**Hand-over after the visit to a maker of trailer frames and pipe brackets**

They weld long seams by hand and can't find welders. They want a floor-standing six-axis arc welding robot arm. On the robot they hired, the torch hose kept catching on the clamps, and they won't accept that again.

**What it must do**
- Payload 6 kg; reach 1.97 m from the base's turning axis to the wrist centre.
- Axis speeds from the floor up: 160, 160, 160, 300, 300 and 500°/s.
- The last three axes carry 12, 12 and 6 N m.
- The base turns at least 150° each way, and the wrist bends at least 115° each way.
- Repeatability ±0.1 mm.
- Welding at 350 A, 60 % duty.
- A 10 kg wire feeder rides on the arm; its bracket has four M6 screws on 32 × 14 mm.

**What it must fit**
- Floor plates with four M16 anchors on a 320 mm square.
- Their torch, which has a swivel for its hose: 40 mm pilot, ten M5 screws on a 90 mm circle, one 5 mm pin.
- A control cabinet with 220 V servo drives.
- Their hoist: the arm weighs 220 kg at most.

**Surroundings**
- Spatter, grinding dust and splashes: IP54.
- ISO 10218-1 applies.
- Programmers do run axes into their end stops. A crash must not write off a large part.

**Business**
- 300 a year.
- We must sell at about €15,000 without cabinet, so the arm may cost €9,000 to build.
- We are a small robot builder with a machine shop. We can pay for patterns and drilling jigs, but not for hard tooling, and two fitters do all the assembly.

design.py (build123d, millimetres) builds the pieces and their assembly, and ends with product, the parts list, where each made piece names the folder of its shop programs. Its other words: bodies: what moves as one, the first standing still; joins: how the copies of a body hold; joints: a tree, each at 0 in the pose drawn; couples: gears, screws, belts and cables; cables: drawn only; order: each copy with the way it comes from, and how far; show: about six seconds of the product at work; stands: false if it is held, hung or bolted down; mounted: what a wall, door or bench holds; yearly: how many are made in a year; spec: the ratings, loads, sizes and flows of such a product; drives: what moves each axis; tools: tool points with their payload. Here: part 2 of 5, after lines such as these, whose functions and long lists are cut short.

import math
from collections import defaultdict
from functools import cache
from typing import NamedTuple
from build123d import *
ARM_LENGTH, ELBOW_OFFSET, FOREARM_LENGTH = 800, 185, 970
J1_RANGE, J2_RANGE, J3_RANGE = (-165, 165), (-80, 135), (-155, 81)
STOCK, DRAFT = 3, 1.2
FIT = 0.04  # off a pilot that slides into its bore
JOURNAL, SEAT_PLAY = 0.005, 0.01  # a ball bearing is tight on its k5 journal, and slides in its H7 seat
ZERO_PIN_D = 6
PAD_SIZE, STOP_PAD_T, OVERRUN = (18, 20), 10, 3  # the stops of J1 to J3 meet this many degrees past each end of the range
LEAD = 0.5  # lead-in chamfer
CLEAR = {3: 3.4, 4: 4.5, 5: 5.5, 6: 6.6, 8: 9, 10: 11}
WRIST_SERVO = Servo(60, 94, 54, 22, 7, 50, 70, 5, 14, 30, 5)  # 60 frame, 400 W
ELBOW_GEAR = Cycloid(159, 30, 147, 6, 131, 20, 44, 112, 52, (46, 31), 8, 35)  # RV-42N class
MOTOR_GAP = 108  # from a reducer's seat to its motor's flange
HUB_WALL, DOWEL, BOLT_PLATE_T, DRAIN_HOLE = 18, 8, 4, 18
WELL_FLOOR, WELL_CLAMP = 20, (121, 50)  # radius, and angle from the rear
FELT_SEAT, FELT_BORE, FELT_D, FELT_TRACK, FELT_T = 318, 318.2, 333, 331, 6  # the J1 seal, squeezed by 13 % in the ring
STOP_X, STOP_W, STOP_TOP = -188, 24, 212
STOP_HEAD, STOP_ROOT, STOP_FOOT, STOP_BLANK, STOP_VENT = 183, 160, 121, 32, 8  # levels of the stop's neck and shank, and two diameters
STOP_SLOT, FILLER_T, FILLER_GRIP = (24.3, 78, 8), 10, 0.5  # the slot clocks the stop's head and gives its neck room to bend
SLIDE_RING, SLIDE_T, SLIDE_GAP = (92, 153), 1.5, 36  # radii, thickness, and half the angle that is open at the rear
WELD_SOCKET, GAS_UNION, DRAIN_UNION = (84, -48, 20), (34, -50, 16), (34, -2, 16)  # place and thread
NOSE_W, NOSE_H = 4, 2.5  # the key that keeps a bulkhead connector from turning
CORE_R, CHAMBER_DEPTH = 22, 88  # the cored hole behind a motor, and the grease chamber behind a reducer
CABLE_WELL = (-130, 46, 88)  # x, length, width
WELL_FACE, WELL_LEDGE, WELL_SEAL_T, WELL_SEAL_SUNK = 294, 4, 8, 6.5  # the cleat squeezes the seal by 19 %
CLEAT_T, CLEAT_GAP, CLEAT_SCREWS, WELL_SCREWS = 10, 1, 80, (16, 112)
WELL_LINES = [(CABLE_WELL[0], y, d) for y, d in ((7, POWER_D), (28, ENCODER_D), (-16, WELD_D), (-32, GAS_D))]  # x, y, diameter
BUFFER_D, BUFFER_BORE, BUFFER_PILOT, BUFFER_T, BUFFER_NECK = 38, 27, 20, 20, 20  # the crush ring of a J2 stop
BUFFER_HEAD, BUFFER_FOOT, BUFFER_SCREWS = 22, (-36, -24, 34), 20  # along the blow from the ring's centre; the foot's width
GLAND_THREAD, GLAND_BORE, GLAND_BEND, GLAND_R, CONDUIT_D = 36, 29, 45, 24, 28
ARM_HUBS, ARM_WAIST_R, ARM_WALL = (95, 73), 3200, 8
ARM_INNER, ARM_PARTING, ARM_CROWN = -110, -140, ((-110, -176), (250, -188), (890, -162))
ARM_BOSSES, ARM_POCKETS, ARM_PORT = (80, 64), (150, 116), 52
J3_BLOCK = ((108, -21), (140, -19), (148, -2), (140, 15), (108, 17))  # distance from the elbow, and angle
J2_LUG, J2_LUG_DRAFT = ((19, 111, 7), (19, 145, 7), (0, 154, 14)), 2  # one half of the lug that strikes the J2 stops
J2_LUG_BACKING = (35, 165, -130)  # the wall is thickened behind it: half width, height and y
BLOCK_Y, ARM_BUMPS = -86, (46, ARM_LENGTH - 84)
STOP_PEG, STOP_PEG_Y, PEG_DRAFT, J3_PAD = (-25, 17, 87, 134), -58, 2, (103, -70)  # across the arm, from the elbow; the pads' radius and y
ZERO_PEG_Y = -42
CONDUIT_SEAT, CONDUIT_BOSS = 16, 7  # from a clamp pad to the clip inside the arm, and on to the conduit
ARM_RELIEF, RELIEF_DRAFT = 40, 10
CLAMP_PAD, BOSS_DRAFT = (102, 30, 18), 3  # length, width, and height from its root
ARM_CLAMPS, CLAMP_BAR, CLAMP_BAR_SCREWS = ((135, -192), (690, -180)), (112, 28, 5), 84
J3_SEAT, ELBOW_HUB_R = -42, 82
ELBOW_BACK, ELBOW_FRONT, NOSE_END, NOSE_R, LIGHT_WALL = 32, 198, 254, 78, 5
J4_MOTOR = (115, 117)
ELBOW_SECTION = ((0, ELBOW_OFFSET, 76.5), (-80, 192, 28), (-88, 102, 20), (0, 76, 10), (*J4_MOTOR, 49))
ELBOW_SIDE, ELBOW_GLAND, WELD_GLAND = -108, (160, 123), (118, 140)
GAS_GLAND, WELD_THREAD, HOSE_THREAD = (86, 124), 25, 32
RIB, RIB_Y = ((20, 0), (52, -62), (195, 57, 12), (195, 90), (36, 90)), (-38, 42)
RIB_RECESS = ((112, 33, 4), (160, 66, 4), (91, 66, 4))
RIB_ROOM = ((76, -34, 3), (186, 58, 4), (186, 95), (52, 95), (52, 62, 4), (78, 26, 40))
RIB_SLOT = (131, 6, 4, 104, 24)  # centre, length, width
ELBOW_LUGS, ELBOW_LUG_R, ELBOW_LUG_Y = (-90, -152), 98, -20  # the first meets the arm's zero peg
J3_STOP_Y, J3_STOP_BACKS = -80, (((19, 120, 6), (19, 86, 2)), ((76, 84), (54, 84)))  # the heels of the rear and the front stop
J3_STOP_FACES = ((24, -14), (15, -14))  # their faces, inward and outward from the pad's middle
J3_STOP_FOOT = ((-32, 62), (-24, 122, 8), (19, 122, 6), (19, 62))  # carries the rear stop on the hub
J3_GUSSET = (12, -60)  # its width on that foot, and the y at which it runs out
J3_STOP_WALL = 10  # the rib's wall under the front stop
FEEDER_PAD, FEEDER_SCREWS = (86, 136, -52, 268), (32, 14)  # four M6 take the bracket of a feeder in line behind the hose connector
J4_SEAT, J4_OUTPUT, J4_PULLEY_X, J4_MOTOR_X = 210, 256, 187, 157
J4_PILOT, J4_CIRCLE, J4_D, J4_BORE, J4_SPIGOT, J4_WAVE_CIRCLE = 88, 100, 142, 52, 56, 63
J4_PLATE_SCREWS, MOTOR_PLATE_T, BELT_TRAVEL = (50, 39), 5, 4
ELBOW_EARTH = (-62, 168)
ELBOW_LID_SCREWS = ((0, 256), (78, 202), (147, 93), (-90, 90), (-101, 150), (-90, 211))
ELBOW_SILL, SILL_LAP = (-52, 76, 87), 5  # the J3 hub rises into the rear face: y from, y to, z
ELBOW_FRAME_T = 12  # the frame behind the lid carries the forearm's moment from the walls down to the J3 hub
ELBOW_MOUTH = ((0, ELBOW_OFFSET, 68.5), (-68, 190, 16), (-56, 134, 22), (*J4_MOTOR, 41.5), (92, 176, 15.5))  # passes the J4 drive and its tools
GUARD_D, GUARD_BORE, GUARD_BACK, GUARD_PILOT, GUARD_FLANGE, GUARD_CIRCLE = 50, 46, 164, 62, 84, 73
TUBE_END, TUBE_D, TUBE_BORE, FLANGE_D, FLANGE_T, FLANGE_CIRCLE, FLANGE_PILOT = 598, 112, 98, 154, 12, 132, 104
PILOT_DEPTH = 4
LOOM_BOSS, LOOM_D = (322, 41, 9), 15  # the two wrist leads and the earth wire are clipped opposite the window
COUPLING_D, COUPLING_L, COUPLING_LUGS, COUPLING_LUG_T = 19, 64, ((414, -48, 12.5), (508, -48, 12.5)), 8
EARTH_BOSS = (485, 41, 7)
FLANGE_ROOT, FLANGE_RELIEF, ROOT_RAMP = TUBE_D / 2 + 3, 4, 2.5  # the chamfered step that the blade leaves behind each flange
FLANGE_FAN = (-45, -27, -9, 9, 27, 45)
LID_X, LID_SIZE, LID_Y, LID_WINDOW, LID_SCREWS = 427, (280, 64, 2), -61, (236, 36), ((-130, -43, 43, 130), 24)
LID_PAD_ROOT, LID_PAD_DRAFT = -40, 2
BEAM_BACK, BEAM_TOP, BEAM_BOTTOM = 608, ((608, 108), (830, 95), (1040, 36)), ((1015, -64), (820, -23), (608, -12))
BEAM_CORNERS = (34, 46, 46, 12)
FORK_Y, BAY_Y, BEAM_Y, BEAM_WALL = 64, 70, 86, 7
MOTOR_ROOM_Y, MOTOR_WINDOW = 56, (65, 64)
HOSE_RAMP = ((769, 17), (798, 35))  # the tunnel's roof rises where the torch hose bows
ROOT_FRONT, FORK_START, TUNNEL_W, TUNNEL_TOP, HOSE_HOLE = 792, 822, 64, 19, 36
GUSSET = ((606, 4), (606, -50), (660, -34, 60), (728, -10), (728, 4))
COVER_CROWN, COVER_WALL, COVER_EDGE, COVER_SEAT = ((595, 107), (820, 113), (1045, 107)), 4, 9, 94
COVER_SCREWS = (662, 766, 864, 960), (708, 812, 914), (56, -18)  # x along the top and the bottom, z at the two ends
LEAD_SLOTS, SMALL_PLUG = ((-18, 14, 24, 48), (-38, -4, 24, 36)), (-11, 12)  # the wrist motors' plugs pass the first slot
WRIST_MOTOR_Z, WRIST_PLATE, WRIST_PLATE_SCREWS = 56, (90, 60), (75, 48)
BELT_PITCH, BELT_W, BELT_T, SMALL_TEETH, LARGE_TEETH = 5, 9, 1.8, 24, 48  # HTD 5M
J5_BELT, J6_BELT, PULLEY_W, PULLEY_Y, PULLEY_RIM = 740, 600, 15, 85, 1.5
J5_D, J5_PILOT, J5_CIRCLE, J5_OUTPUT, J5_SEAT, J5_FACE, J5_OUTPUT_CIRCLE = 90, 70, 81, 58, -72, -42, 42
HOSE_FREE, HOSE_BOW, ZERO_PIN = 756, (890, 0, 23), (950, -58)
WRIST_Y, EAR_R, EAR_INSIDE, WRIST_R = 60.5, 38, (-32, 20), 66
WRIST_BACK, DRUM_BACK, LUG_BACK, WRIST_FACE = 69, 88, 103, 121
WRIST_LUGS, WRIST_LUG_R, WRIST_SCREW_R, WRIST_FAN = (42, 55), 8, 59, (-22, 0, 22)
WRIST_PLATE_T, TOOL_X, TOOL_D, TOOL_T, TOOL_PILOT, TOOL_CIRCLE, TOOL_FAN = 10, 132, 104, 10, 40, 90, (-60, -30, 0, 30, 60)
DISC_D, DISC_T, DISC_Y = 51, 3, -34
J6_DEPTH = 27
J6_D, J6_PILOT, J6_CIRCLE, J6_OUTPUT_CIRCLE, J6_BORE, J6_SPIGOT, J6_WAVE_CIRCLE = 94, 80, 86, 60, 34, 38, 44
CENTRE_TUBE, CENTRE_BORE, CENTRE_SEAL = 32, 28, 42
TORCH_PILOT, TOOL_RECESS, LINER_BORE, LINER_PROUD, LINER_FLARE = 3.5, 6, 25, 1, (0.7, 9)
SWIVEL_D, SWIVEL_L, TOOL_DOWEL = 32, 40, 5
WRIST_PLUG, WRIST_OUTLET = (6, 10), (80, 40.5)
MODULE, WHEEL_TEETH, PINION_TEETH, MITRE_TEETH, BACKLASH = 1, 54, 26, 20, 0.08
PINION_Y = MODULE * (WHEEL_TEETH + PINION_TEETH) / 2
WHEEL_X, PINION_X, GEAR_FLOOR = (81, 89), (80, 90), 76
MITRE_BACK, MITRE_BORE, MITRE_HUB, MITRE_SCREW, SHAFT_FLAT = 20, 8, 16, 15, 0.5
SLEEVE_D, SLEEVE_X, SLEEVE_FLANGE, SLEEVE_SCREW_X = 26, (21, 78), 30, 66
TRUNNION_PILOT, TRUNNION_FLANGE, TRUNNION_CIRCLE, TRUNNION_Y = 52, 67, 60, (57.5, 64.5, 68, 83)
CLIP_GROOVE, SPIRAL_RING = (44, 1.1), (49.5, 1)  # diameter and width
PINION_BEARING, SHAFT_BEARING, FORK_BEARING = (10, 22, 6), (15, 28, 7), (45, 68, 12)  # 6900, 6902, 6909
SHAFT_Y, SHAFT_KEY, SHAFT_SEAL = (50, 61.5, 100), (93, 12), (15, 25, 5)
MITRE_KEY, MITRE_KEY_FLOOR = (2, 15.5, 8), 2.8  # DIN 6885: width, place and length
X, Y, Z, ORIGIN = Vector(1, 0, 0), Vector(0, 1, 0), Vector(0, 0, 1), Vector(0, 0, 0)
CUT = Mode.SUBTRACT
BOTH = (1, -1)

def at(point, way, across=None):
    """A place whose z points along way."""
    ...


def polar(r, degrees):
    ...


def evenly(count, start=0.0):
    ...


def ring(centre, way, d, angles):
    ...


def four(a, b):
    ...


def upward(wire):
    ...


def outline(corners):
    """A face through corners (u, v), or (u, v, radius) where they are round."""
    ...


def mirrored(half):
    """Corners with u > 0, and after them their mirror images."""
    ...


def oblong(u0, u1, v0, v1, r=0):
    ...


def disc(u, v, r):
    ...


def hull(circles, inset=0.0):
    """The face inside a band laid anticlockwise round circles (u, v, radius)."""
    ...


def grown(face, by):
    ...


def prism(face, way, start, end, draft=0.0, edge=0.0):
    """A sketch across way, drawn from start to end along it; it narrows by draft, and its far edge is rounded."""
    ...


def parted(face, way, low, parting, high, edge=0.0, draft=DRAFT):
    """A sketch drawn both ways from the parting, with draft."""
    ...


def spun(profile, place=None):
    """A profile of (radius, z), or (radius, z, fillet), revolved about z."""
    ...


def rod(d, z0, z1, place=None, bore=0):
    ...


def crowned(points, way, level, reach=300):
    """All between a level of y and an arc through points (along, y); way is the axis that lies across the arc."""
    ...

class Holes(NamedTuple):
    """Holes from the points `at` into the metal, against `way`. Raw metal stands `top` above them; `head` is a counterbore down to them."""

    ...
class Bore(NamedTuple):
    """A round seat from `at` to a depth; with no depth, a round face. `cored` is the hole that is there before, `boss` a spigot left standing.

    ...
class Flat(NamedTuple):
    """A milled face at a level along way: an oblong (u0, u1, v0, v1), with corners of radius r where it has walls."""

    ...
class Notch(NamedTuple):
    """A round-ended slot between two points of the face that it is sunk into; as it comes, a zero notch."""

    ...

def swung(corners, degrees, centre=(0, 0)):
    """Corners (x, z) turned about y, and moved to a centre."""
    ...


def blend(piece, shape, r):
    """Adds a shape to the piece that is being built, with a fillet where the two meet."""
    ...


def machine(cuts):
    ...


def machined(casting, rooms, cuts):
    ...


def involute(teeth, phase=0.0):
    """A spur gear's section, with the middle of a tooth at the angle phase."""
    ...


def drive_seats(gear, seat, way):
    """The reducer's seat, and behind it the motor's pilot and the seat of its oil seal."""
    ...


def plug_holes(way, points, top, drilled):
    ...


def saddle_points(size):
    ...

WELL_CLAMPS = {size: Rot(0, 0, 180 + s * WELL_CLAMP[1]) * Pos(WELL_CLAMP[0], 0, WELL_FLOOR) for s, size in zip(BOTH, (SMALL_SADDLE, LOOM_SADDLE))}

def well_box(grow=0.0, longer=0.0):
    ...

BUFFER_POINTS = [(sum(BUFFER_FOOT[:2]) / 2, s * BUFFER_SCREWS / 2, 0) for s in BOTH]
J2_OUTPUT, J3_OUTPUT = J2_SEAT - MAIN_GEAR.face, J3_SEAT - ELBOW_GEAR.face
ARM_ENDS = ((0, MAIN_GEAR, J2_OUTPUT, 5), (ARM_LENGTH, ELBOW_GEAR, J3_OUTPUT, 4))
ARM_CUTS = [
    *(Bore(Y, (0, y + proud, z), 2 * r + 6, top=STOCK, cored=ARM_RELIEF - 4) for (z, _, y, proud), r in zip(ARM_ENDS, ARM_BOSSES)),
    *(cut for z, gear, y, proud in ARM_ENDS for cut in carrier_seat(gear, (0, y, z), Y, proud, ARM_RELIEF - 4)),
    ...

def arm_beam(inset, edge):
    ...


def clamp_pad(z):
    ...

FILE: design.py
@cache
def arm_casting():
    with BuildPart() as arm:
        add(arm_beam(0, 13))
        for (z, _, y, proud), r in zip(ARM_ENDS, ARM_BOSSES):
            blend(arm, prism(disc(0, z, r + 1), Y, ARM_INNER - 4, y + proud + STOCK, BOSS_DRAFT), 2)
            add(prism(disc(0, z, ARM_RELIEF / 2 + 2), Y, y + proud + STOCK + 1, y - 2, RELIEF_DRAFT), mode=CUT)
        for z, y in ARM_CLAMPS:
            blend(arm, prism(clamp_pad(z), Y, y + CLAMP_PAD[2], y - STOCK, BOSS_DRAFT), 3)
        block = [(x, ARM_LENGTH + z, 4) for x, z in (polar(r, a - 90) for r, a in J3_BLOCK)]
        blend(arm, prism(outline(block), Y, ARM_INNER - 2, BLOCK_Y - 2, 4, 2), 3)
        add(prism(oblong(*STOP_PEG[:2], ARM_LENGTH - STOP_PEG[3], ARM_LENGTH - STOP_PEG[2], 5), Y, ARM_INNER - 2, STOP_PEG_Y, PEG_DRAFT, 2))
        add(prism(hull(((0, ARM_LENGTH - ELBOW_LUG_R - 1, 7.5), (1, ARM_LENGTH - STOP_PEG[3] + 16, 11))), Y, STOP_PEG_Y - 1, ZERO_PEG_Y, PEG_DRAFT, 1))
        blend(arm, prism(outline(mirrored(J2_LUG)), Y, ARM_INNER - 2, BLOCK_Y, J2_LUG_DRAFT, 2), 6)
        for s in BOTH:
            add(prism(disc(s * ARM_BUMPS[0], ARM_BUMPS[1], 10), Y, ARM_INNER - 3, ARM_INNER + 5, 8, 2))
    return arm.part


@cache
def arm_rooms():
    """The two bolt pockets, and the hollow between them that carries the conduit."""
    with BuildPart() as room:
        add(arm_beam(ARM_WALL, 6))
        for (z, *_), r in zip(ARM_ENDS, ARM_POCKETS):
            hub = rod(r + 2 * ARM_WALL + (28 if z else 40), -220, -100, at((0, 0, z), Y))
            port = prism(oblong(-ARM_PORT / 2, ARM_PORT / 2, -220, (J2_OUTPUT if z == 0 else J3_OUTPUT) - HUB_WALL - STOCK - 2.5), Z,
                         *((0, 120) if z == 0 else (z - 120, z)))
            add(hub - port, mode=CUT)
        half, top, inside = J2_LUG_BACKING
        add(prism(oblong(-half, half, ARM_HUBS[0] - 10, top, 12), Y, ARM_INNER - 2, inside, 10), mode=CUT)
        for z, y in ARM_CLAMPS:
            add(prism(disc(0, z, 12), Y, y + ARM_WALL, y + CONDUIT_SEAT, 10), mode=CUT)
        for (z, _, y, _), d in zip(ARM_ENDS, ARM_POCKETS):
            add(prism(disc(0, z, d / 2 + 1.5), Y, -215, y - HUB_WALL - STOCK, DRAFT, 2))
            add(prism(disc(0, z, ARM_RELIEF / 2 + 1), Y, y - HUB_WALL - STOCK - 1, y - HUB_WALL + 2, RELIEF_DRAFT))
    return [room.part]


def make_lower_arm():
    return machined(arm_casting(), arm_rooms(), ARM_CUTS)


# ---------------------------------------------------------------- Elbow

J3_MOTOR_Y, ELBOW_WALL_X = J3_SEAT + MOTOR_GAP, ELBOW_FRONT - 7
J4_AXIS = lambda x: Vector(x, 0, ELBOW_OFFSET)
J4_MOTOR_AT = at((J4_MOTOR_X, *J4_MOTOR), -X, J4_AXIS(0) - Vector(0, *J4_MOTOR))
J4_PLATE_POINTS = [(J4_MOTOR_AT * Pos(J4_PLATE_SCREWS[0], s * J4_PLATE_SCREWS[1], -MOTOR_PLATE_T)).position for s in BOTH]
J4_BOLTS = ring(J4_AXIS(ELBOW_WALL_X + 1), X, J4_CIRCLE, evenly(12, 6))
J3_PLUGS = plug_holes(-Z, [(0, 12, 1 - ELBOW_HUB_R)], 2, 22)
ELBOW_CUTS = [
    Bore(-Y, (0, J3_SEAT, 0), 2 * ELBOW_HUB_R + 6, top=32, cored=ELBOW_GEAR.pilot - 2 * STOCK),
    Flat(Y, J3_MOTOR_Y, (-95, 95, -95, 66), 8, 10),
    *drive_seats(ELBOW_GEAR, (0, J3_SEAT, 0), -Y),
    *(Holes(-Y, [(x, ELBOW_SIDE, z)], thread + 0.5, LIGHT_WALL)
      for (x, z), thread in ((ELBOW_GLAND, GLAND_THREAD), (WELD_GLAND, WELD_THREAD), (GAS_GLAND, GAS_UNION[2]))),
    Holes(-Y, ring((0, RIB_Y[0], 0), Y, 2 * ELBOW_LUG_R, ELBOW_LUGS), ZERO_PIN_D, ELBOW_LUG_Y - RIB_Y[0] + 1, "ream"),
    Notch(Y, *((NOSE_END + k, NOSE_R, ELBOW_OFFSET) for k in (-6, 8))),
    Bore(X, J4_AXIS(NOSE_END), 2 * NOSE_R + 6, top=6, cored=J4_D - 4),
    Bore(X, J4_AXIS(NOSE_END), J4_D + 2, NOSE_END - J4_SEAT - STOCK, cored=J4_D - 4),
    Bore(X, J4_AXIS(J4_SEAT), J4_D + 2, top=STOCK, cored=J4_PILOT - 2 * STOCK),
    Bore(X, J4_AXIS(J4_SEAT), J4_PILOT, J4_SEAT - ELBOW_WALL_X + 1, cored=J4_PILOT - 2 * STOCK, fit=True),
    Holes(X, [p + X * (J4_SEAT - p.X) for p in J4_BOLTS], CLEAR[5], J4_SEAT - ELBOW_WALL_X),
    Holes(-X, J4_BOLTS, 10, 0, top=1, head=10),
    Holes(-X, J4_PLATE_POINTS, 5, 13, "tap", 2, 18),
    Holes(-X, [(ELBOW_WALL_X, *ELBOW_EARTH)], 4, 9, "tap"),
    Holes(-X, [(ELBOW_BACK, y, z) for y, z in ELBOW_LID_SCREWS], 4, 9, "tap"),
]
FEEDER_POINTS = [(sum(FEEDER_PAD[:2]) / 2 + u, FEEDER_PAD[2] + 15 + v, FEEDER_PAD[3] - 1) for u, v in four(*FEEDER_SCREWS)]
ELBOW_HOLES = [J3_PLUGS, Holes(Z, FEEDER_POINTS, 6, 10, "tap", 1, pointed=True)]
RIB_SLOT_AT = at(RIB_SLOT[:3], Vector(RIB[2][1] - RIB[1][1], 0, RIB[1][0] - RIB[2][0]), Y)


def slot_profile(grow=0.0):
    length, width = (size / 2 + grow for size in RIB_SLOT[3:])
    return oblong(-width, width, -length, length, width - 1)


def j3_stop(s):
    """The lug that meets a pad of the arm's peg as the forearm goes down (1) or up (-1)."""
    x = STOP_PEG[s > 0] + s * (STOP_PAD_T - 2.5)
    face = swung([(x, -J3_PAD[0] + k, 2) for k in J3_STOP_FACES[s > 0]], -J3_RANGE[s > 0] - s * OVERRUN)
    return outline([*face, *J3_STOP_BACKS[s > 0]])


def j3_gusset():
    """Thickens the rear stop toward its root, beside the end of the arm's peg"""
    x, (width, end), (inward, outward) = STOP_PEG[0] - STOP_PAD_T, J3_GUSSET, J3_STOP_FACES[0]
    ramp = outline(((x, end), (x + width, RIB_Y[0] + 1), (x, RIB_Y[0] + 1)))
    return Rot(0, OVERRUN - J3_RANGE[0], 0) * prism(ramp, Z, outward + 3 - J3_PAD[0], inward - 3 - J3_PAD[0])


@cache
def elbow_casting():
    with BuildPart() as elbow:
        add(prism(hull(ELBOW_SECTION), X, ELBOW_BACK, ELBOW_FRONT + 1, edge=10))
        add(parted(oblong(0, ELBOW_FRONT + 0.5, 0, 300), Y, -170, 0, 170), mode=Mode.INTERSECT)
        blend(elbow, rod(2 * NOSE_R, ELBOW_BACK, 300, at(J4_AXIS(0), X)) & parted(oblong(0, NOSE_END + 5, 0, 300), Y, -150, 0, 150), 6)
        blend(elbow, parted(disc(0, 0, ELBOW_HUB_R + 1), Y, J3_SEAT - STOCK, 0, J3_MOTOR_Y + STOCK), 3)
        add(parted(outline(RIB), Y, RIB_Y[0], 0, RIB_Y[1], 5))
        fillet([e for e in elbow.edges(Select.NEW) if e.center().X > ELBOW_HUB_R and e.center().Z > RIB[2][1]], 3)
        add(prism(outline(RIB_RECESS), Y, RIB_Y[0] - 1, RIB_Y[0] + 2, 20), mode=CUT)
        add(prism(j3_stop(1), Y, RIB_Y[0] + 4, J3_STOP_Y, DRAFT))
        add(prism(outline(J3_STOP_FOOT), Y, 0, RIB_Y[0], DRAFT))
        add(prism(j3_stop(-1), Y, 0, J3_STOP_Y, DRAFT))
        add(j3_gusset())
        for a in ELBOW_LUGS:
            add(prism(hull(((*polar(ELBOW_LUG_R, a), 9), (*polar(62, a), 24))), Y, ELBOW_LUG_Y, RIB_Y[0], DRAFT))
        add(prism(oblong(*FEEDER_PAD[:2], 225, FEEDER_PAD[3], 4), Y, 0, FEEDER_PAD[2], DRAFT, 3))
    return elbow.part


@cache
def elbow_rooms():
    """The room of the J4 drive with the rib's cable way, and the J3 grease chamber"""
    with BuildPart() as room:
        add(prism(hull(ELBOW_SECTION, LIGHT_WALL), X, ELBOW_BACK + ELBOW_FRAME_T, ELBOW_WALL_X, edge=3))
        fillet(room.faces().sort_by(Axis.X)[0].edges(), 3)
        add(prism(hull(ELBOW_MOUTH), X, ELBOW_BACK - 7, ELBOW_BACK + ELBOW_FRAME_T + 5))
        for y, z in ELBOW_LID_SCREWS:
            add(prism(disc(y, z, 6.5), X, ELBOW_BACK - 8, ELBOW_BACK + 16, edge=3), mode=CUT)
        add(prism(oblong(*ELBOW_SILL[:2], 40, ELBOW_SILL[2], 3), X, ELBOW_BACK - 8, ELBOW_BACK + 16), mode=CUT)
        for p in J4_PLATE_POINTS:
            add(rod(14, -2, ELBOW_WALL_X - p.X + 1, at(p, X)), mode=CUT)
        add(spun([(0, ELBOW_WALL_X - 1), (J4_PILOT / 2 - STOCK, ELBOW_WALL_X - 1), (J4_PILOT / 2 - STOCK, J4_SEAT + STOCK),
                  (J4_D / 2 - 2, J4_SEAT + STOCK), (J4_D / 2 - 2, NOSE_END + 6), (0, NOSE_END + 6)], at(J4_AXIS(0), X)))
        add(parted(outline(RIB_ROOM), Y, RIB_Y[0] + J3_STOP_WALL, 0, RIB_Y[1] - LIGHT_WALL, 2.5, 0))
        add(RIB_SLOT_AT * prism(slot_profile(), Z, -14, 4))
    bore = ELBOW_GEAR.pilot / 2 - STOCK
    with BuildPart() as chamber:
        add(spun([(0, -30), (bore, -30), (bore, 24, 6), (bore + 7, 34, 6), (bore + 7, 76, 6), (bore - 8, 94, 6), (38, 94, 4), (32, CHAMBER_DEPTH, 4),
                  (CORE_R, CHAMBER_DEPTH, 2), (CORE_R, MOTOR_GAP + 25), (0, MOTOR_GAP + 25)], at((0, J3_SEAT, 0), Y)))
    return [room.part, chamber.part]


def make_elbow_housing():
    return machined(elbow_casting(), elbow_rooms(), ELBOW_CUTS + ELBOW_HOLES)


# ---------------------------------------------------------------- Forearm tube

TOP_FAN, BOTTOM_FAN = ([middle + a for a in FLANGE_FAN] for middle in (90, 270))
REAR_FAN, FLANGE_DOWEL, FLANGE_PIN = TOP_FAN + BOTTOM_FAN + [20], [-20], 6
flange_points = lambda x, angles: ring((x, 0, 0), X, FLANGE_CIRCLE, angles)
J4_PIN = flange_points(J4_OUTPUT, FLANGE_DOWEL)[0]
LID_POINTS = [(u, s * LID_SCREWS[1]) for u in LID_SCREWS[0] for s in BOTH]
TUBE_CUTS = [
    Flat(-Y, LID_Y, (LID_X - LID_SIZE[0] / 2 - 4, LID_X + LID_SIZE[0] / 2 + 4, -45, 45), r=10),
    Holes(-Y, [(LID_X + u, LID_Y, v) for u, v in LID_POINTS], 4, 8, "tap"),
    *(Notch(Y, (x - 2, FLANGE_D / 2, 0), (x + FLANGE_T + 2, FLANGE_D / 2, 0)) for x in (J4_OUTPUT, TUBE_END - FLANGE_T)),
]
TUBE_HOLES = [
    Holes(-X, flange_points(J4_OUTPUT, REAR_FAN), CLEAR[5], FLANGE_T),
    Holes(-X, [J4_PIN], FLANGE_PIN, 7, "ream", drilled=7, pointed=True),
    Holes(X, flange_points(TUBE_END, TOP_FAN), CLEAR[5], FLANGE_T),
    Holes(X, flange_points(TUBE_END, BOTTOM_FAN), 5, FLANGE_T, "tap through"),
    Holes(X, flange_points(TUBE_END, FLANGE_DOWEL), 5, 7, "ream", drilled=7, pointed=True),
    Holes(-Y, [LOOM_BOSS], 5, 8, "tap", pointed=True),
    Holes(-Y, [EARTH_BOSS], 4, 8, "tap", pointed=True),
    Holes(-Y, COUPLING_LUGS, 5, COUPLING_LUG_T, "tap through"),
]
TUBE_ENDS = at((J4_OUTPUT, 0, 0), X), at((TUBE_END, 0, 0), -X)


def lid_pad():
    w, h = LID_SIZE[0] / 2 + 1, LID_SIZE[1] / 2 + 1
    return oblong(LID_X - w, LID_X + w, -h, h, 7)


@cache
def tube_casting():
    rim = FLANGE_D / 2 + STOCK
    with BuildPart() as tube:
        add(rod(TUBE_D, J4_OUTPUT + 5, TUBE_END - 5, at(ORIGIN, X)))
        for end in TUBE_ENDS:
            add(rod(2 * rim, -10, 30, end) & parted(oblong(*sorted((end * Pos(0, 0, z)).position.X for z in (-STOCK - 1, FLANGE_T + STOCK + 0.5)),
                -100, 100), Y, -100, 0, 100))
        blend(tube, prism(lid_pad(), Y, LID_PAD_ROOT, LID_Y - STOCK, LID_PAD_DRAFT), 4)
    return tube.part


@cache
def tube_rooms():
    """The bore, and the window in which the couplings of the wrist motors' leads lie"""
    with BuildPart() as room:
        add(rod(TUBE_BORE, J4_OUTPUT - 5, TUBE_END + 5, at(ORIGIN, X)))
        for x, y, z in (LOOM_BOSS, EARTH_BOSS):
            add(prism(disc(x, z, 7), Y, TUBE_D / 2, y, 5), mode=CUT)
        add(prism(oblong(LID_X - LID_WINDOW[0] / 2, LID_X + LID_WINDOW[0] / 2, -LID_WINDOW[1] / 2, LID_WINDOW[1] / 2, 8), Y, LID_Y - 20, -30, DRAFT))
        for x, y, z in COUPLING_LUGS:
            add(prism(hull(((x, z, 5.5), (x, z + 18, 9))), Y, y, y + COUPLING_LUG_T), mode=CUT)
    return [room.part]


def make_forearm_tube():
    r, pilot, relief = FLANGE_D / 2, FLANGE_PILOT / 2, FLANGE_T + FLANGE_RELIEF
    with BuildPart() as tube:
        add(tube_casting())
        add(tube_rooms(), mode=CUT)
        for end in TUBE_ENDS:
            add(spun([(0, -8), (r + 8, -8), (r + 8, relief), (FLANGE_ROOT - ROOT_RAMP, relief), (FLANGE_ROOT, relief - ROOT_RAMP),
                      (FLANGE_ROOT, FLANGE_T), (r - LEAD, FLANGE_T), (r, FLANGE_T - LEAD), (r, 1), (r - 1, 0),
                      (pilot + LEAD, 0), (pilot, LEAD), (pilot, PILOT_DEPTH), (0, PILOT_DEPTH)], end), mode=CUT)
        machine(TUBE_CUTS + TUBE_HOLES)
    return tube.part


# ---------------------------------------------------------------- Wrist frame and its covers


def pitch_radius(teeth):
    return teeth * BELT_PITCH / (2 * math.pi)


def belt_centres(length):
    return (length - SMALL_TEETH * BELT_PITCH) / 2


WRIST_MOTORS = {s: FOREARM_LENGTH - math.sqrt(belt_centres(length) ** 2 - WRIST_MOTOR_Z**2) for s, length in ((-1, J5_BELT), (1, J6_BELT))}


@cache
def beam_profile(inset=0.0):
    """The arched outline of the fork's beams and their covers."""
    top, bottom = BEAM_TOP, BEAM_BOTTOM
    face = upward(Wire([Edge.make_three_point_arc(*top), Edge.make_line(top[2], bottom[0]), Edge.make_three_point_arc(*bottom),
                        Edge.make_line(bottom[2], top[0])]))
    for corner, r in zip((top[0], top[2], bottom[0], bottom[2]), BEAM_CORNERS):
        face = face.fillet_2d(r, [min(face.vertices(), key=lambda p: math.dist((p.X, p.Y), corner))])
    return grown(face, -inset) if inset else face


@cache
def cover_points():
    """The nine cover screws, 6 inside the outline, each with the way out to the rim."""
    path, points = beam_profile(6).outer_wire(), []
    along = [path.position_at(k / 2000) for k in range(2000)]
    middle = lambda p: 48 - (p.X - BEAM_BACK) / 9
    for xs, s in zip(COVER_SCREWS[:2], BOTH):
        points += [min((p for p in along if s * (p.Y - middle(p)) > 0), key=lambda p: abs(p.X - x)) for x in xs]
    points += [min((p for p in along if s * (820 - p.X) > 150), key=lambda p: abs(p.Y - z)) for z, s in zip(COVER_SCREWS[2], BOTH)]
    rim = [beam_profile().outer_wire().position_at(k / 1000) for k in range(1000)]
    return [(round(p.X, 1), round(p.Y, 1), (min(rim, key=lambda q: (q - p).length) - p).normalized()) for p in points]


def motor_box(s, length, height):
    return WRIST_MOTORS[s] - length / 2, WRIST_MOTORS[s] + length / 2, WRIST_MOTOR_Z - height / 2, WRIST_MOTOR_Z + height / 2


def wrist_plate_points(s, y):
    return [(WRIST_MOTORS[s] + u, s * y, WRIST_MOTOR_Z + v) for u, v in four(*WRIST_PLATE_SCREWS)]


J5_BOLTS = ring((FOREARM_LENGTH, J5_SEAT, 0), Y, J5_CIRCLE, evenly(8, 0))
FRAME_CUTS = [
    *(Flat(Y * s, s * BEAM_Y, (600, 1035, -70, 115)) for s in BOTH),
    *(Flat(Y * s, s * BAY_Y, motor_box(s, WRIST_PLATE[0] + BELT_TRAVEL, WRIST_PLATE[1] + 1), BEAM_Y - BAY_Y, 5) for s in BOTH),
    *(Flat(Y * s, s * (MOTOR_ROOM_Y - 1), motor_box(s, *MOTOR_WINDOW), BEAM_Y - MOTOR_ROOM_Y + 1, 5) for s in BOTH),
    *(Holes(Y * s, wrist_plate_points(s, BAY_Y), 5, 9, "tap") for s in BOTH),
    *(Holes(Y * s, [(x, s * BEAM_Y, z) for x, z, _ in cover_points()], 4, 10, "tap") for s in BOTH),
    Bore(Y, (FOREARM_LENGTH, BEAM_Y, 0), FORK_BEARING[1] + SEAT_PLAY, BEAM_Y - FORK_Y + 1, cored=FORK_BEARING[1] - 8, fit=True),
    Bore(-Y, (FOREARM_LENGTH, J5_SEAT, 0), J5_D + 1, top=BEAM_Y + J5_SEAT, cored=J5_PILOT - 8),
    Bore(-Y, (FOREARM_LENGTH, J5_SEAT, 0), J5_PILOT, 1 - J5_SEAT - FORK_Y, cored=J5_PILOT - 8, fit=True),
    Holes(-Y, J5_BOLTS, 4, -J5_SEAT - FORK_Y, "tap through"),
    Holes(Y, [(ZERO_PIN[0], BEAM_Y - 1, ZERO_PIN[1])], 5, BEAM_Y - FORK_Y),
    Bore(-X, (TUBE_END - 3, 0, 0), FLANGE_PILOT + 6, top=5),
    Bore(-X, (TUBE_END - 3, 0, 0), FLANGE_D + 6, 3, top=5, boss=FLANGE_PILOT - 2.5 * FIT),
    Holes(-X, [(TUBE_END - 3, 0, 0)], HOSE_HOLE, FLANGE_T + 5),
    *(Flat(-X, BEAM_BACK + 12, slot, BEAM_BACK + 15 - TUBE_END, 5.5) for slot in LEAD_SLOTS),
    Notch(Y, *((TUBE_END + k, FLANGE_D / 2, 0) for k in (-9, 4))),
    Holes(-X, flange_points(TUBE_END, BOTTOM_FAN), CLEAR[5], FLANGE_T + 2),
    Holes(-X, flange_points(TUBE_END, TOP_FAN), 5, 11, "tap"),
    Holes(-X, flange_points(TUBE_END, FLANGE_DOWEL), 5, 7, "ream"),
]


def fork_gap(wall=0.0):
    """The gap between the beams, and the tunnel for the torch hose under the motors."""
    w, y, x = TUNNEL_W / 2 + wall, FORK_Y + wall, ROOT_FRONT - wall
    plan = outline(((1080, -y), (1080, y), (FORK_START - 12 - wall, y, 30), (x, y - 20, 20), (x, 20 - y, 20), (FORK_START - 12 - wall, -y, 30)))
    tunnel = outline(((-w, -100), (w, -100), (w, TUNNEL_TOP + wall, 14 + wall), (-w, TUNNEL_TOP + wall, 14 + wall)))
    ramp = outline([*((u, v + wall) for u, v in HOSE_RAMP), (HOSE_RAMP[1][0], 0), (HOSE_RAMP[0][0], 0)])
    return prism(plan, Z, -100, 130).fuse(prism(tunnel, X, TUBE_END + FLANGE_T + 2 - 10 * wall, ROOT_FRONT + 20), prism(ramp, Y, 16 - w, w - 16))

@cache
def frame_casting():
    with BuildPart() as frame:
        add(parted(beam_profile(-1.8), Y, -BEAM_Y - STOCK, 0, BEAM_Y + STOCK))
        for s in BOTH:
            add(prism(outline(GUSSET), Y, s * (TUNNEL_W / 2 - 1), s * (TUNNEL_W / 2 + 9), DRAFT))
        add(prism(hull(((*ZERO_PIN, 7), (ZERO_PIN[0] + 4, -36, 15))), Y, FORK_Y - 1, BEAM_Y - 1, DRAFT))  # lug for the J5 zero pin
        add(fork_gap(), mode=CUT)
        add(rod(FLANGE_D, TUBE_END - 10, TUBE_END + FLANGE_T + 2, at(ORIGIN, X)) & parted(oblong(TUBE_END - 7.5, 700, -100, 100), Y, -100, 0, 100))
        for s in BOTH:
            bay = prism(beam_profile(BEAM_WALL), Y, s * (BEAM_Y + STOCK), s * (BAY_Y + 2), 2, 2.5)
            bosses = [prism(disc(x, z, 5.5), Y, s * BAY_Y, s * (BEAM_Y + STOCK + 1), 2) for x, z, _ in cover_points()]
            bosses += [prism(oblong(FOREARM_LENGTH - FORK_BEARING[1] / 2 - 9, 1060, -90, 90), Y, BAY_Y, BEAM_Y + STOCK + 1, 2)] * (s > 0)
            bosses += [prism(oblong(FOREARM_LENGTH - J5_D / 2 - 3, 1060, -90, 90), Y, -BAY_Y, J5_SEAT - STOCK, 2)] * (s < 0)
            add(bay.cut(*bosses), mode=CUT)
    return frame.part


@cache
def frame_rooms():
    """The room of the two wrist motors, open to one bay for each, and the cored J5 bores"""
    half = WRIST_SERVO.frame / 2
    with BuildPart() as room:
        add(prism(beam_profile(BEAM_WALL - 2), Y, -MOTOR_ROOM_Y, MOTOR_ROOM_Y))
        add(prism(oblong(BEAM_BACK + 10, ROOT_FRONT - 5, -30, 130), Y, -100, 100), mode=Mode.INTERSECT)
        add(fork_gap(5), mode=CUT)
        for s, x in WRIST_MOTORS.items():
            add(prism(oblong(*motor_box(s, *(size - 3 for size in MOTOR_WINDOW)), 5), Y, s * 40, s * (BEAM_Y + 14)))
            add(prism(oblong(*sorted((x, x + s * (half + 11))), WRIST_MOTOR_Z + SMALL_PLUG[0] - 7.5, WRIST_MOTOR_Z + SMALL_PLUG[0] + 10, 2), Y, s * 40,
                      s * (BEAM_Y + 14)))
    return [room.part, *(prism(disc(FOREARM_LENGTH, 0, d / 2 - 4), Y, s * FORK_Y, s * (BEAM_Y + 20), DRAFT)
                         for s, d in ((1, FORK_BEARING[1]), (-1, J5_PILOT)))]


def make_wrist_frame():
    return machined(frame_casting(), frame_rooms(), FRAME_CUTS)


def cover_cuts(s):
    return [Flat(-Y * s, s * BEAM_Y, (600, 1035, -65, 115), 2),
            Holes(-Y * s, [(x, s * BEAM_Y, z) for x, z, _ in cover_points()], CLEAR[4], COVER_SEAT - BEAM_Y + 1)]


def cover_dome(inset):
    with BuildPart() as dome:
        add(prism(beam_profile(inset), Y, BEAM_Y - 2, 116, 4))
        add(crowned([(x, y - inset) for x, y in COVER_CROWN], Z, BEAM_Y - 3), mode=Mode.INTERSECT)
        fillet([e for e in dome.edges() if e.bounding_box().min.Y > BEAM_Y + 5], COVER_EDGE - inset)
    return dome.part


@cache
def cover_casting(s):
    if s < 0:
        return cover_casting(1).mirror(Plane.XZ)
    with BuildPart() as cover:
        add(cover_dome(0))
        for x, z, out in cover_points():
            add(prism(hull(((x, z, 5), (x + 12 * out.X, z + 12 * out.Y, 5))), Y, 116, COVER_SEAT, 2), mode=CUT)
    return cover.part


@cache
def cover_rooms(s):
    room = cover_dome(COVER_WALL).cut(*(prism(disc(x, z, 9.5), Y, 116, BEAM_Y - 3, 2) for x, z, _ in cover_points()))
    return [room if s > 0 else room.mirror(Plane.XZ)]


def make_left_cover():
    return machined(cover_casting(1), cover_rooms(1), cover_cuts(1))


def make_right_cover():
    return machined(cover_casting(-1), cover_rooms(-1), cover_cuts(-1))


# ---------------------------------------------------------------- Wrist housing

WRIST_POINTS = four(*(2 * v for v in WRIST_LUGS)) + [polar(WRIST_SCREW_R, middle + a) for middle in (90, 270) for a in WRIST_FAN]
J5_OUTPUT_BOLTS = lambda y: ring((0, y, 0), Y, J5_OUTPUT_CIRCLE, evenly(12, 15))
TRUNNION_BOLTS = lambda y: ring((0, y, 0), Y, TRUNNION_CIRCLE, evenly(6, 30))
WRIST_PLUGS = [  # grease goes in at the mitre gears, through the pinion's bearings, and out at the spur gears; each plug seats on its cone
    Holes(way, [p], WRIST_PLUG[0], WRIST_PLUG[1] + 4, "sunk tap", 1, 2.24 * WRIST_PLUG[0], drilled=WRIST_PLUG[1] + 6)
    for way, p in ((-X, (0.6 - EAR_R, PINION_Y, 0)), (Z, (WRIST_OUTLET[0], 0, WRIST_OUTLET[1])))
]
WRIST_CUTS = [
    Flat(X, WRIST_FACE, (-70, 70, -70, 70)),
    Bore(X, (WRIST_FACE, 0, 0), J6_D, J6_DEPTH, cored=J6_D - 10, fit=True),
    Bore(X, (WRIST_FACE - J6_DEPTH, 0, 0), WHEEL_TEETH + 6, WRIST_FACE - J6_DEPTH - GEAR_FLOOR, STOCK, WHEEL_TEETH - 2),
    Bore(X, (WRIST_FACE, PINION_Y, 0), SLEEVE_FLANGE + 1, WRIST_FACE - GEAR_FLOOR),
    Bore(X, (GEAR_FLOOR, 0, 0), CENTRE_SEAL, 4, STOCK, fit=True),
    Bore(X, (GEAR_FLOOR - 4, 0, 0), CENTRE_TUBE + 3, 5),
    Bore(X, (GEAR_FLOOR, PINION_Y, 0), SLEEVE_D, GEAR_FLOOR - SLEEVE_X[0] + 3, fit=True),
    Holes(X, [(WRIST_FACE, y, z) for y, z in WRIST_POINTS], 4, 10, "tap"),
    *(Flat(Y * s, s * WRIST_Y, (-45, WRIST_FACE + 5, -62, 62), 6) for s in BOTH),
    Bore(Y, (0, WRIST_Y, 0), TRUNNION_PILOT, WRIST_Y - EAR_INSIDE[1] + 3, fit=True),
    Bore(Y, (0, DISC_Y, 0), DISC_D + 0.5, top=EAR_INSIDE[0] - DISC_Y + 2),
    Holes(Y, TRUNNION_BOLTS(WRIST_Y), 3, 8, "tap"),
    Holes(Y, [(SLEEVE_SCREW_X, WRIST_Y, 0)], 4, WRIST_Y - PINION_Y - SLEEVE_D / 2 + 0.5, "tap through"),
    Holes(Y, [(-ZERO_PIN[1], WRIST_Y, ZERO_PIN[0] - FOREARM_LENGTH)], 5, 6, "ream"),  # meets the frame's lug with J5 at 90 degrees
    Bore(-Y, (0, -WRIST_Y, 0), J5_OUTPUT, WRIST_Y + J5_FACE, fit=True),
    Holes(-Y, J5_OUTPUT_BOLTS(J5_FACE), CLEAR[3], DISC_Y - J5_FACE),
]


def wrist_profile(grow=0.0):
    with BuildSketch() as section:
        Circle(WRIST_R + grow)
        with Locations(*four(*(2 * v for v in WRIST_LUGS))):
            Circle(WRIST_LUG_R + grow)
        fillet(section.vertices().filter_by(lambda p: abs(p.Y) > 1 and math.hypot(p.X, p.Y) < WRIST_R + grow + 0.1), 4.5 - grow)
    return section.sketch.face()


@cache
def wrist_casting():
    front, half = WRIST_FACE + STOCK, WRIST_Y + 4.6
    drawn = lambda face, end: prism(face, X, LUG_BACK, end, DRAFT)
    with BuildPart() as wrist:
        add(drawn(wrist_profile(0.5), front) & drawn(oblong(-half, half, -80, 80), front + 1))
        add(drawn(disc(0, 0, WRIST_R + 0.3), DRUM_BACK) & drawn(oblong(-half, half, -80, 80), DRUM_BACK - 1))
        web = prism(hull(((0, 0, EAR_R), (LUG_BACK + 4, 0, EAR_R + 4))), Y, -70, 70) & drawn(disc(0, 0, WRIST_R + 8), -50)
        for s, inside in zip((-1, 1), EAR_INSIDE):
            add(web & drawn(oblong(*sorted((inside - 2 * s, s * half)), -60, 60), -EAR_R - 1))
        add(web & prism(oblong(*EAR_INSIDE, -60, 60), X, LUG_BACK, WRIST_BACK))
        roots = wrist.edges().filter_by(GeomType.LINE).filter_by(Axis.Z).filter_by_position(Axis.X, WRIST_BACK - 0.1, WRIST_BACK + 0.1)
        fillet(roots, 3)
    return wrist.part


def wrist_rooms():
    """The cored hollow of the J6 reducer and its wheel"""
    front, floor, r = WRIST_FACE + STOCK + 1, WRIST_FACE + STOCK - J6_DEPTH, J6_D / 2 - STOCK
    return [spun([(0, front), (r, front), (r - 1.5, floor, 3), (WHEEL_TEETH / 2, floor), (WHEEL_TEETH / 2 - 1, GEAR_FLOOR + STOCK, 3),
                  (0, GEAR_FLOOR + STOCK)], at(ORIGIN, X))]


def make_wrist_housing():
    return machined(wrist_casting(), wrist_rooms(), WRIST_CUTS + WRIST_PLUGS)


# ---------------------------------------------------------------- Turned and milled pieces


class Turned(NamedTuple):
    """Outside and bore as (radius, z), both with z rising."""

    outside: list
    inside: list = []

    def solid(self):
        return spun(self.outside + (self.inside[::-1] or [(0, self.outside[-1][1]), (0, self.outside[0][1])]))


def steps(*lengths, bore=False):
    """A profile from (diameter, start, end) in a row, with every edge that stands out chamfered."""
    s, points = -1 if bore else 1, []
    for k, (d, z0, z1) in enumerate(lengths):
        before, after = (s * (d - lengths[i][0]) if 0 <= i < len(lengths) else 9 for i in (k - 1, k + 1))
        c = min(LEAD, (z1 - z0) / 4)
        points += [(d / 2 - s * c, z0), (d / 2, z0 + c)] if before > 1.5 else [(d / 2, z0)]
        points += [(d / 2, z1 - c), (d / 2 - s * c, z1)] if after > 1.5 else [(d / 2, z1)]
    return points


def flat_holes(points, d, thickness, kind="clear"):
    return Holes(Z, [(p[0], p[1], thickness) for p in points], d, thickness, kind)


def circle(d, angles):
    return [polar(d / 2, a) for a in angles]


TOOL_ANGLES = [middle + a for middle in (90, 270) for a in TOOL_FAN]
TOOL_TAIL, LINER_SEAT = WRIST_BACK + 1 - TOOL_X, TOOL_T - TOOL_RECESS
TOOL_FLANGE = Turned(steps((CENTRE_TUBE, TOOL_TAIL, -3), (TOOL_PILOT - FIT, -3, 0), (TOOL_D, 0, TOOL_T)),
                     steps((CENTRE_BORE, TOOL_TAIL, LINER_SEAT), (TOOL_PILOT, LINER_SEAT, TOOL_T), bore=True))
TOOL_BOLTS = ring((0, 0, TOOL_T - 4.5), Z, J6_OUTPUT_CIRCLE, evenly(8, 22.5))
TOOL_CUTS = [
    Holes(Z, TOOL_BOLTS, CLEAR[4], TOOL_T - 4.5, top=4.5, head=8),
    flat_holes(circle(TOOL_CIRCLE, TOOL_ANGLES), 5, TOOL_T, "tap through"),
    Holes(Z, [(TOOL_CIRCLE / 2, 0, TOOL_T)], 5, 5, "ream"),
    Holes(Z, [(J6_OUTPUT_CIRCLE / 2, 0, TOOL_T)], TOOL_DOWEL, TOOL_T + 1, "ream"),
    Notch(Z, *((k - TOOL_D / 2, 0, TOOL_T) for k in (0.5, -5)), TOOL_T + 0.5),
]


def make_tool_flange():
    """The J6 output, with the centre tube that takes the torch hose through the gears."""
    return machined(TOOL_FLANGE.solid(), [], TOOL_CUTS)


LINER_ENDS = TOOL_TAIL - LINER_PROUD, TOOL_T - TORCH_PILOT - 0.2
HOSE_LINER = Turned(
    [(CENTRE_BORE / 2 - 0.1, LINER_ENDS[0]), *steps((CENTRE_BORE - 0.2, LINER_ENDS[0], LINER_SEAT), (TOOL_PILOT - 4, LINER_SEAT, LINER_ENDS[1]))[2:]],
    [(LINER_BORE / 2 + LINER_FLARE[0], LINER_ENDS[0]), (LINER_BORE / 2, LINER_ENDS[0] + LINER_FLARE[1]), *steps((LINER_BORE, *LINER_ENDS), bore=True)[2:]],
)


def make_hose_liner():
    """Keeps the torch hose off the steel of the centre tube; the torch's pilot shuts its collar in"""
    return machined(HOSE_LINER.solid(), [], [])


SEAT_Y = SHAFT_Y[1] + SHAFT_BEARING[2], TRUNNION_Y[3] - SHAFT_BEARING[2]
TRUNNION = Turned(
    steps((TRUNNION_PILOT - FIT, TRUNNION_Y[0], WRIST_Y), (TRUNNION_FLANGE, WRIST_Y, TRUNNION_Y[1]), (FORK_BEARING[0] + 6, *TRUNNION_Y[1:3]),
          (FORK_BEARING[0] + JOURNAL, *TRUNNION_Y[2:])),
    steps((SHAFT_BEARING[1] + SEAT_PLAY, TRUNNION_Y[0], SEAT_Y[0]), (SHAFT_SEAL[1], *SEAT_Y),
          (SHAFT_BEARING[1] + SEAT_PLAY, SEAT_Y[1], TRUNNION_Y[3]), bore=True),
)
TRUNNION_CUTS = [Holes(-Z, ring((0, 0, WRIST_Y), Z, TRUNNION_CIRCLE, evenly(6, 30)), CLEAR[3], TRUNNION_Y[1] - WRIST_Y)]
GROOVE_Y = TRUNNION_Y[2] + FORK_BEARING[2]


def make_trunnion():
    """Carries the J6 shaft with its oil seal, and the wrist's floating bearing, which is pressed on against the trunnion's shoulder"""
    return machined(TRUNNION.solid(), [rod(TRUNNION_PILOT, GROOVE_Y, GROOVE_Y + CLIP_GROOVE[1], bore=CLIP_GROOVE[0])], TRUNNION_CUTS)


J6_SHAFT = Turned(steps((MITRE_BORE - 0.02, *SHAFT_Y[:2]), (SHAFT_BEARING[0] + JOURNAL, SHAFT_Y[1], TRUNNION_Y[3]),
                        (SHAFT_BEARING[0] + 3, TRUNNION_Y[3], PULLEY_Y), (WRIST_SERVO.shaft - 0.02, PULLEY_Y, SHAFT_Y[2])))
KEY_FLOOR = WRIST_SERVO.shaft / 2 - 3


def screw_flat(z):
    return Flat(Y, MITRE_BORE / 2 - SHAFT_FLAT, (-6, 6, z - 3, z + 3), 1)


def key_shape(width, z, length, floor, top):
    return prism(hull(((0, z - (length - width) / 2, width / 2), (0, z + (length - width) / 2, width / 2))), X, floor, top)


def mitre_keyway(apex=0):
    return Pos(0, 0, apex) * key_shape(*MITRE_KEY, MITRE_KEY_FLOOR, MITRE_BORE)


def make_j6_shaft():
    """From the J6 pulley to the mitre gears, on the J5 axis"""
    keyways = [key_shape(WRIST_SERVO.key, *SHAFT_KEY, KEY_FLOOR, 10), mitre_keyway(PINION_Y)]
    return machined(J6_SHAFT.solid(), keyways, [screw_flat(PINION_Y + MITRE_SCREW)])


def tip_d(teeth):
    return MODULE * (teeth + 2)


SLEEVE_SEATS = SLEEVE_X[0] + PINION_BEARING[2], SLEEVE_X[1] - PINION_BEARING[2]
PINION_SHAFT = Turned(steps((MITRE_BORE - 0.02, 10, SLEEVE_X[0]), (PINION_BEARING[0] + JOURNAL, *SLEEVE_X),
                            (PINION_BEARING[0] + 3, SLEEVE_X[1], PINION_X[0]), (tip_d(PINION_TEETH), *PINION_X)))
PINION_WAIST = PINION_BEARING[0] - 0.3  # between the two journals


def make_pinion_shaft():
    """From the mitre gears to the J6 wheel"""
    with BuildPart() as shaft:
        add(prism(involute(PINION_TEETH), Z, *PINION_X))
        add(rod(PINION_BEARING[0] + 4, 0, PINION_X[0] + 1))
        add(PINION_SHAFT.solid(), mode=Mode.INTERSECT)
        add(rod(PINION_BEARING[0] + 1, *SLEEVE_SEATS, bore=PINION_WAIST), mode=CUT)
        add(mitre_keyway(), mode=CUT)
        machine([screw_flat(MITRE_SCREW)])
    return shaft.part


WHEEL_W = WHEEL_X[1] - WHEEL_X[0]
J6_WHEEL = Turned(steps((tip_d(WHEEL_TEETH), 0, WHEEL_W)), steps((J6_BORE, 0, WHEEL_W - 2.5), (J6_SPIGOT, WHEEL_W - 2.5, WHEEL_W), bore=True))
WHEEL_CUTS = [flat_holes(circle(J6_WAVE_CIRCLE, evenly(6, 30)), CLEAR[3], WHEEL_W)]


def make_j6_wheel():
    """On the hollow input of the J6 reducer"""
    with BuildPart() as wheel:
        add(prism(involute(WHEEL_TEETH), Z, 0, WHEEL_W))
        add(J6_WHEEL.solid(), mode=Mode.INTERSECT)
        machine(WHEEL_CUTS)
    return wheel.part


SLEEVE = Turned(
    steps((SLEEVE_D - FIT, SLEEVE_X[0], GEAR_FLOOR), (SLEEVE_FLANGE, GEAR_FLOOR, SLEEVE_X[1])),
    steps((PINION_BEARING[1] + SEAT_PLAY, SLEEVE_X[0], SLEEVE_SEATS[0]), (PINION_BEARING[1] - 3, *SLEEVE_SEATS),
          (PINION_BEARING[1] + SEAT_PLAY, SLEEVE_SEATS[1], SLEEVE_X[1]), bore=True),
)


def make_bearing_sleeve():
    """Holds the pinion shaft's two bearings"""
    return machined(SLEEVE.solid(), [], [])


GROOVE_R, GROOVE_DEPTH, GROOVE_TIP_R = 1.65, 2.1, 0.6  # HTD 5M


def tip_radius(teeth):
    return round(pitch_radius(teeth) - 0.57, 2)


def pulley_outside(teeth):
    r = tip_radius(teeth)
    return [(r + 2.5, 0), (r + 2.5, PULLEY_RIM), (r, PULLEY_RIM), (r, PULLEY_W)]


SMALL_PULLEY = Turned(pulley_outside(SMALL_TEETH), steps((WRIST_SERVO.shaft, 0, PULLEY_W), bore=True))
LARGE_PULLEY = Turned(pulley_outside(LARGE_TEETH), steps((J4_SPIGOT, 0, 3.5), (J4_BORE, 3.5, PULLEY_W), bore=True))
KEYWAY_TOP, PULLEY_SCREW_Z = WRIST_SERVO.shaft / 2 + 2.3, 8  # DIN 6885: the h9 key bears on both flanks of a JS9 keyway
SMALL_PULLEY_HOLES = [Holes(-X, [(-tip_radius(SMALL_TEETH), 0, PULLEY_SCREW_Z)], 4, tip_radius(SMALL_TEETH) - WRIST_SERVO.shaft / 2 + 0.5,
    "tap through")]
LARGE_PULLEY_HOLES = [flat_holes(circle(J4_WAVE_CIRCLE, evenly(6, 30)), CLEAR[3], PULLEY_W)]


def groove_flank(teeth):
    """One side of a groove that lies along x: where its round floor runs into the tooth's tip radius, and where that meets the rim."""
    tip, reach = tip_radius(teeth), GROOVE_R + GROOVE_TIP_R
    floor, edge = tip - GROOVE_DEPTH + GROOVE_R, tip - GROOVE_TIP_R
    corner = Vector(*polar(edge, math.degrees(math.acos((floor**2 + edge**2 - reach**2) / (2 * floor * edge)))))
    return X * floor + (corner - X * floor) * (GROOVE_R / reach), corner * (tip / edge)


def pulley(blank, teeth, cuts):
    (flank, rim), tip = groove_flank(teeth), tip_radius(teeth)
    with BuildSketch() as groove:
        with BuildLine():
            floor = ThreePointArc((flank.X, -flank.Y), (tip - GROOVE_DEPTH, 0), flank)
            for s in BOTH:
                TangentArc((flank.X, s * flank.Y), (rim.X, s * rim.Y), tangent=(floor % (s > 0)) * s)
            Polyline(rim, (tip + 1, rim.Y), (tip + 1, -rim.Y), (rim.X, -rim.Y))
        make_face()
    with BuildPart() as wheel:
        add(blank.solid())
        with BuildSketch(Plane.XY.offset(PULLEY_RIM)), PolarLocations(0, teeth):
            add(groove.sketch)
        extrude(amount=PULLEY_W, mode=CUT)
        machine(cuts)
    return wheel.part


@cache
def make_small_pulley():
    """On the three wrist motors, the J5 reducer and the J6 shaft"""
    with BuildPart() as wheel:
        add(pulley(SMALL_PULLEY, SMALL_TEETH, SMALL_PULLEY_HOLES))
        with BuildSketch(), Locations((KEYWAY_TOP / 2, 0)):
            Rectangle(KEYWAY_TOP, WRIST_SERVO.key)
        extrude(amount=PULLEY_W, mode=CUT)
    return wheel.part


def make_large_pulley():
    """On the hollow input of the J4 reducer. Its rim faces the reducer and the small pulley's the motor, so each enters the belt end on"""
    return pulley(LARGE_PULLEY, LARGE_TEETH, LARGE_PULLEY_HOLES)


GUARD_SEAT = J4_OUTPUT + 3
GUARD = Turned(steps((GUARD_D, GUARD_BACK - GUARD_SEAT, -2.5), (GUARD_PILOT - FIT, -2.5, 0), (GUARD_FLANGE, 0, 3)),
               steps((GUARD_BORE, GUARD_BACK - GUARD_SEAT, 3), bore=True))
GUARD_CUTS = [flat_holes(circle(GUARD_CIRCLE, evenly(4, 45)), CLEAR[3], 3)]


def make_guard_tube():
    """Keeps hose and leads off the fast shaft of the J4 reducer"""
    return machined(GUARD.solid(), [], GUARD_CUTS)


OUTPUT_DISC_HOLES = circle(J5_OUTPUT_CIRCLE, evenly(12, 15))
PLATE_BOLTS = ring((0, 0, WRIST_PLATE_T - 3.5), Z, J6_CIRCLE, evenly(8, 22.5))
WRIST_PLATE_CUTS = [
    Bore(Z, (0, 0, WRIST_PLATE_T), J6_PILOT - 4, WRIST_PLATE_T),
    Holes(Z, PLATE_BOLTS, CLEAR[3], WRIST_PLATE_T - 3.5, top=3.5, head=6),
    flat_holes(WRIST_POINTS, CLEAR[4], WRIST_PLATE_T),
    Notch(Z, (-TOOL_D / 2, 0, WRIST_PLATE_T), (-WRIST_Y - 1, 0, WRIST_PLATE_T)),
    Bore(-Z, (0, 0, 0), J6_PILOT, 3, cored=J6_PILOT - 4, fit=True),
]


def wrist_plate_profile():
    return (wrist_profile() & oblong(-WRIST_Y, WRIST_Y, -80, 80)).face()


def make_wrist_plate():
    return machined(prism(wrist_plate_profile(), Z, 0, WRIST_PLATE_T), [], WRIST_PLATE_CUTS)


STOP_PIN = Turned(steps((STOP_W - FIT, 0, STOP_HEAD - STOP_FOOT), (STOP_BLANK, STOP_HEAD - STOP_FOOT, STOP_TOP - STOP_FOOT)))
STOP_CUTS = [Holes(Z, [(0, 0, STOP_TOP - STOP_FOOT)], ZERO_PIN_D, 7, "ream")]


def stop_profile():
    return oblong(-STOP_W / 2, STOP_W / 2, -STOP_W / 2, STOP_W / 2, 1)


def make_stop_block():
    """The J1 stop. It stands the drive's 13 kN; the 590 J of full speed bend its neck by 33 degrees at 30 kN, and it is renewed."""
    with BuildPart() as block:
        add(STOP_PIN.solid())
        add(prism(stop_profile(), Z, 0, STOP_TOP - STOP_FOOT), mode=Mode.INTERSECT)
        machine(STOP_CUTS)
    return block.part


# ---------------------------------------------------------------- Sheet


def plate(face, thickness, holes=(), windows=(), drilled=()):
    """A flat piece: holes are (u, v, diameter), windows are faces, and drilled ones are made after cutting."""
    with BuildPart() as sheet:
        with BuildSketch():
            add(face)
            for u, v, d in holes:
                with Locations((u, v)):
                    Circle(d / 2, mode=CUT)
            for window in windows:
                add(window, mode=CUT)
        extrude(amount=thickness)
        machine(drilled)
    return sheet.part


def sized(points, d):
    return [(u, v, d) for u, v in points]


def shifted(points, by):
    return [(u + by[0], v + by[1]) for u, v in points]


def slots(points, d, travel):
    return [hull(((u - travel / 2, v, d / 2), (u + travel / 2, v, d / 2))) for u, v in points]


def nose_notch(u, v, thread):
    """Takes the key of a bulkhead connector."""
    return oblong(u - NOSE_W / 2 - 0.15, u + NOSE_W / 2 + 0.15, v, v + thread / 2 + NOSE_H + 0.5)


@cache
def make_stop_pad():
    w, h = PAD_SIZE[0] / 2, PAD_SIZE[1] / 2
    return plate(oblong(-w, w, -h, h, 2), STOP_PAD_T)


BUFFER_CUTS = [Bore(Z, (0, 0, BUFFER_T), BUFFER_BORE, BUFFER_T, cored=BUFFER_PILOT), flat_holes(BUFFER_POINTS, CLEAR[6], BUFFER_T)]


@cache
def make_stop_buffer(bored=True):
    """A J2 stop. It stands the drive's 20 kN; full speed and the arm's weight, 570 J, crush its ring by 18 at 34 kN, and it is renewed with its pad."""
    back, front, width = BUFFER_FOOT
    with BuildSketch() as section:
        Circle(BUFFER_D / 2)
        add(oblong(back, BUFFER_HEAD, -BUFFER_NECK / 2, BUFFER_NECK / 2, 1))
        add(oblong(back, front, -width / 2, width / 2, 1))
        fillet(section.vertices().filter_by(lambda p: abs(abs(p.Y) - BUFFER_NECK / 2) < 0.01 and front - 1 < p.X < BUFFER_D / 2), 4.5)
    return plate(section.sketch.face(), BUFFER_T, [(0, 0, BUFFER_PILOT)], (), BUFFER_CUTS * bored)


@cache
def make_slot_filler():
    """Two of these keep spatter out of the J1 stop's slot; the stop crushes one as it bends"""
    (w, length, r), grip = STOP_SLOT, FILLER_GRIP
    w, near, far = w / 2 + grip, STOP_W / 2 - grip, length / 2 + grip
    return plate(outline(mirrored(((w, near), (w, far, r + grip)))), FILLER_T)


def make_felt_ring():
    """Seals the base's well against the turret's ring"""
    return plate(disc(0, 0, FELT_D / 2), FELT_T, [(0, 0, FELT_BORE)])


def make_slide_ring():
    """The smooth, greased floor on which the J1 loops roll"""
    (inner, outer), (x, y) = SLIDE_RING, polar(2 * SLIDE_RING[1], 180 - SLIDE_GAP)
    notches = [Pos(0, 0, -WELL_FLOOR) * place * hull(sized([(u, 0), (1.5 * u, 0)], CLEAR[5] / 2))
               for size, place in WELL_CLAMPS.items() for u, _ in saddle_points(size)]
    return plate(disc(0, 0, outer), SLIDE_T, [(0, 0, 2 * inner)], [outline(((0, 0), (x, y), (x, -y))), *notches])


def well_half(face, s, gap=0.0):
    """What lies before (1) or behind (-1) the row of lines in the turret's well."""
    return (face & oblong(*sorted((CABLE_WELL[0] + s * gap / 2, CABLE_WELL[0] + s * 50)), -80, 80)).face()


@cache
def make_well_seal():
    """Two of these close the turret's well round the finished harness"""
    return plate(well_half(oblong(*well_box(WELL_LEDGE - 0.2), 16), 1), WELL_SEAL_T, WELL_LINES)


CLEAT_BOX = well_box(WELL_LEDGE + 0.5, 14)
cleat_points = lambda x: [(x, s * CLEAT_SCREWS / 2, CLEAT_T / 2) for s in BOTH]
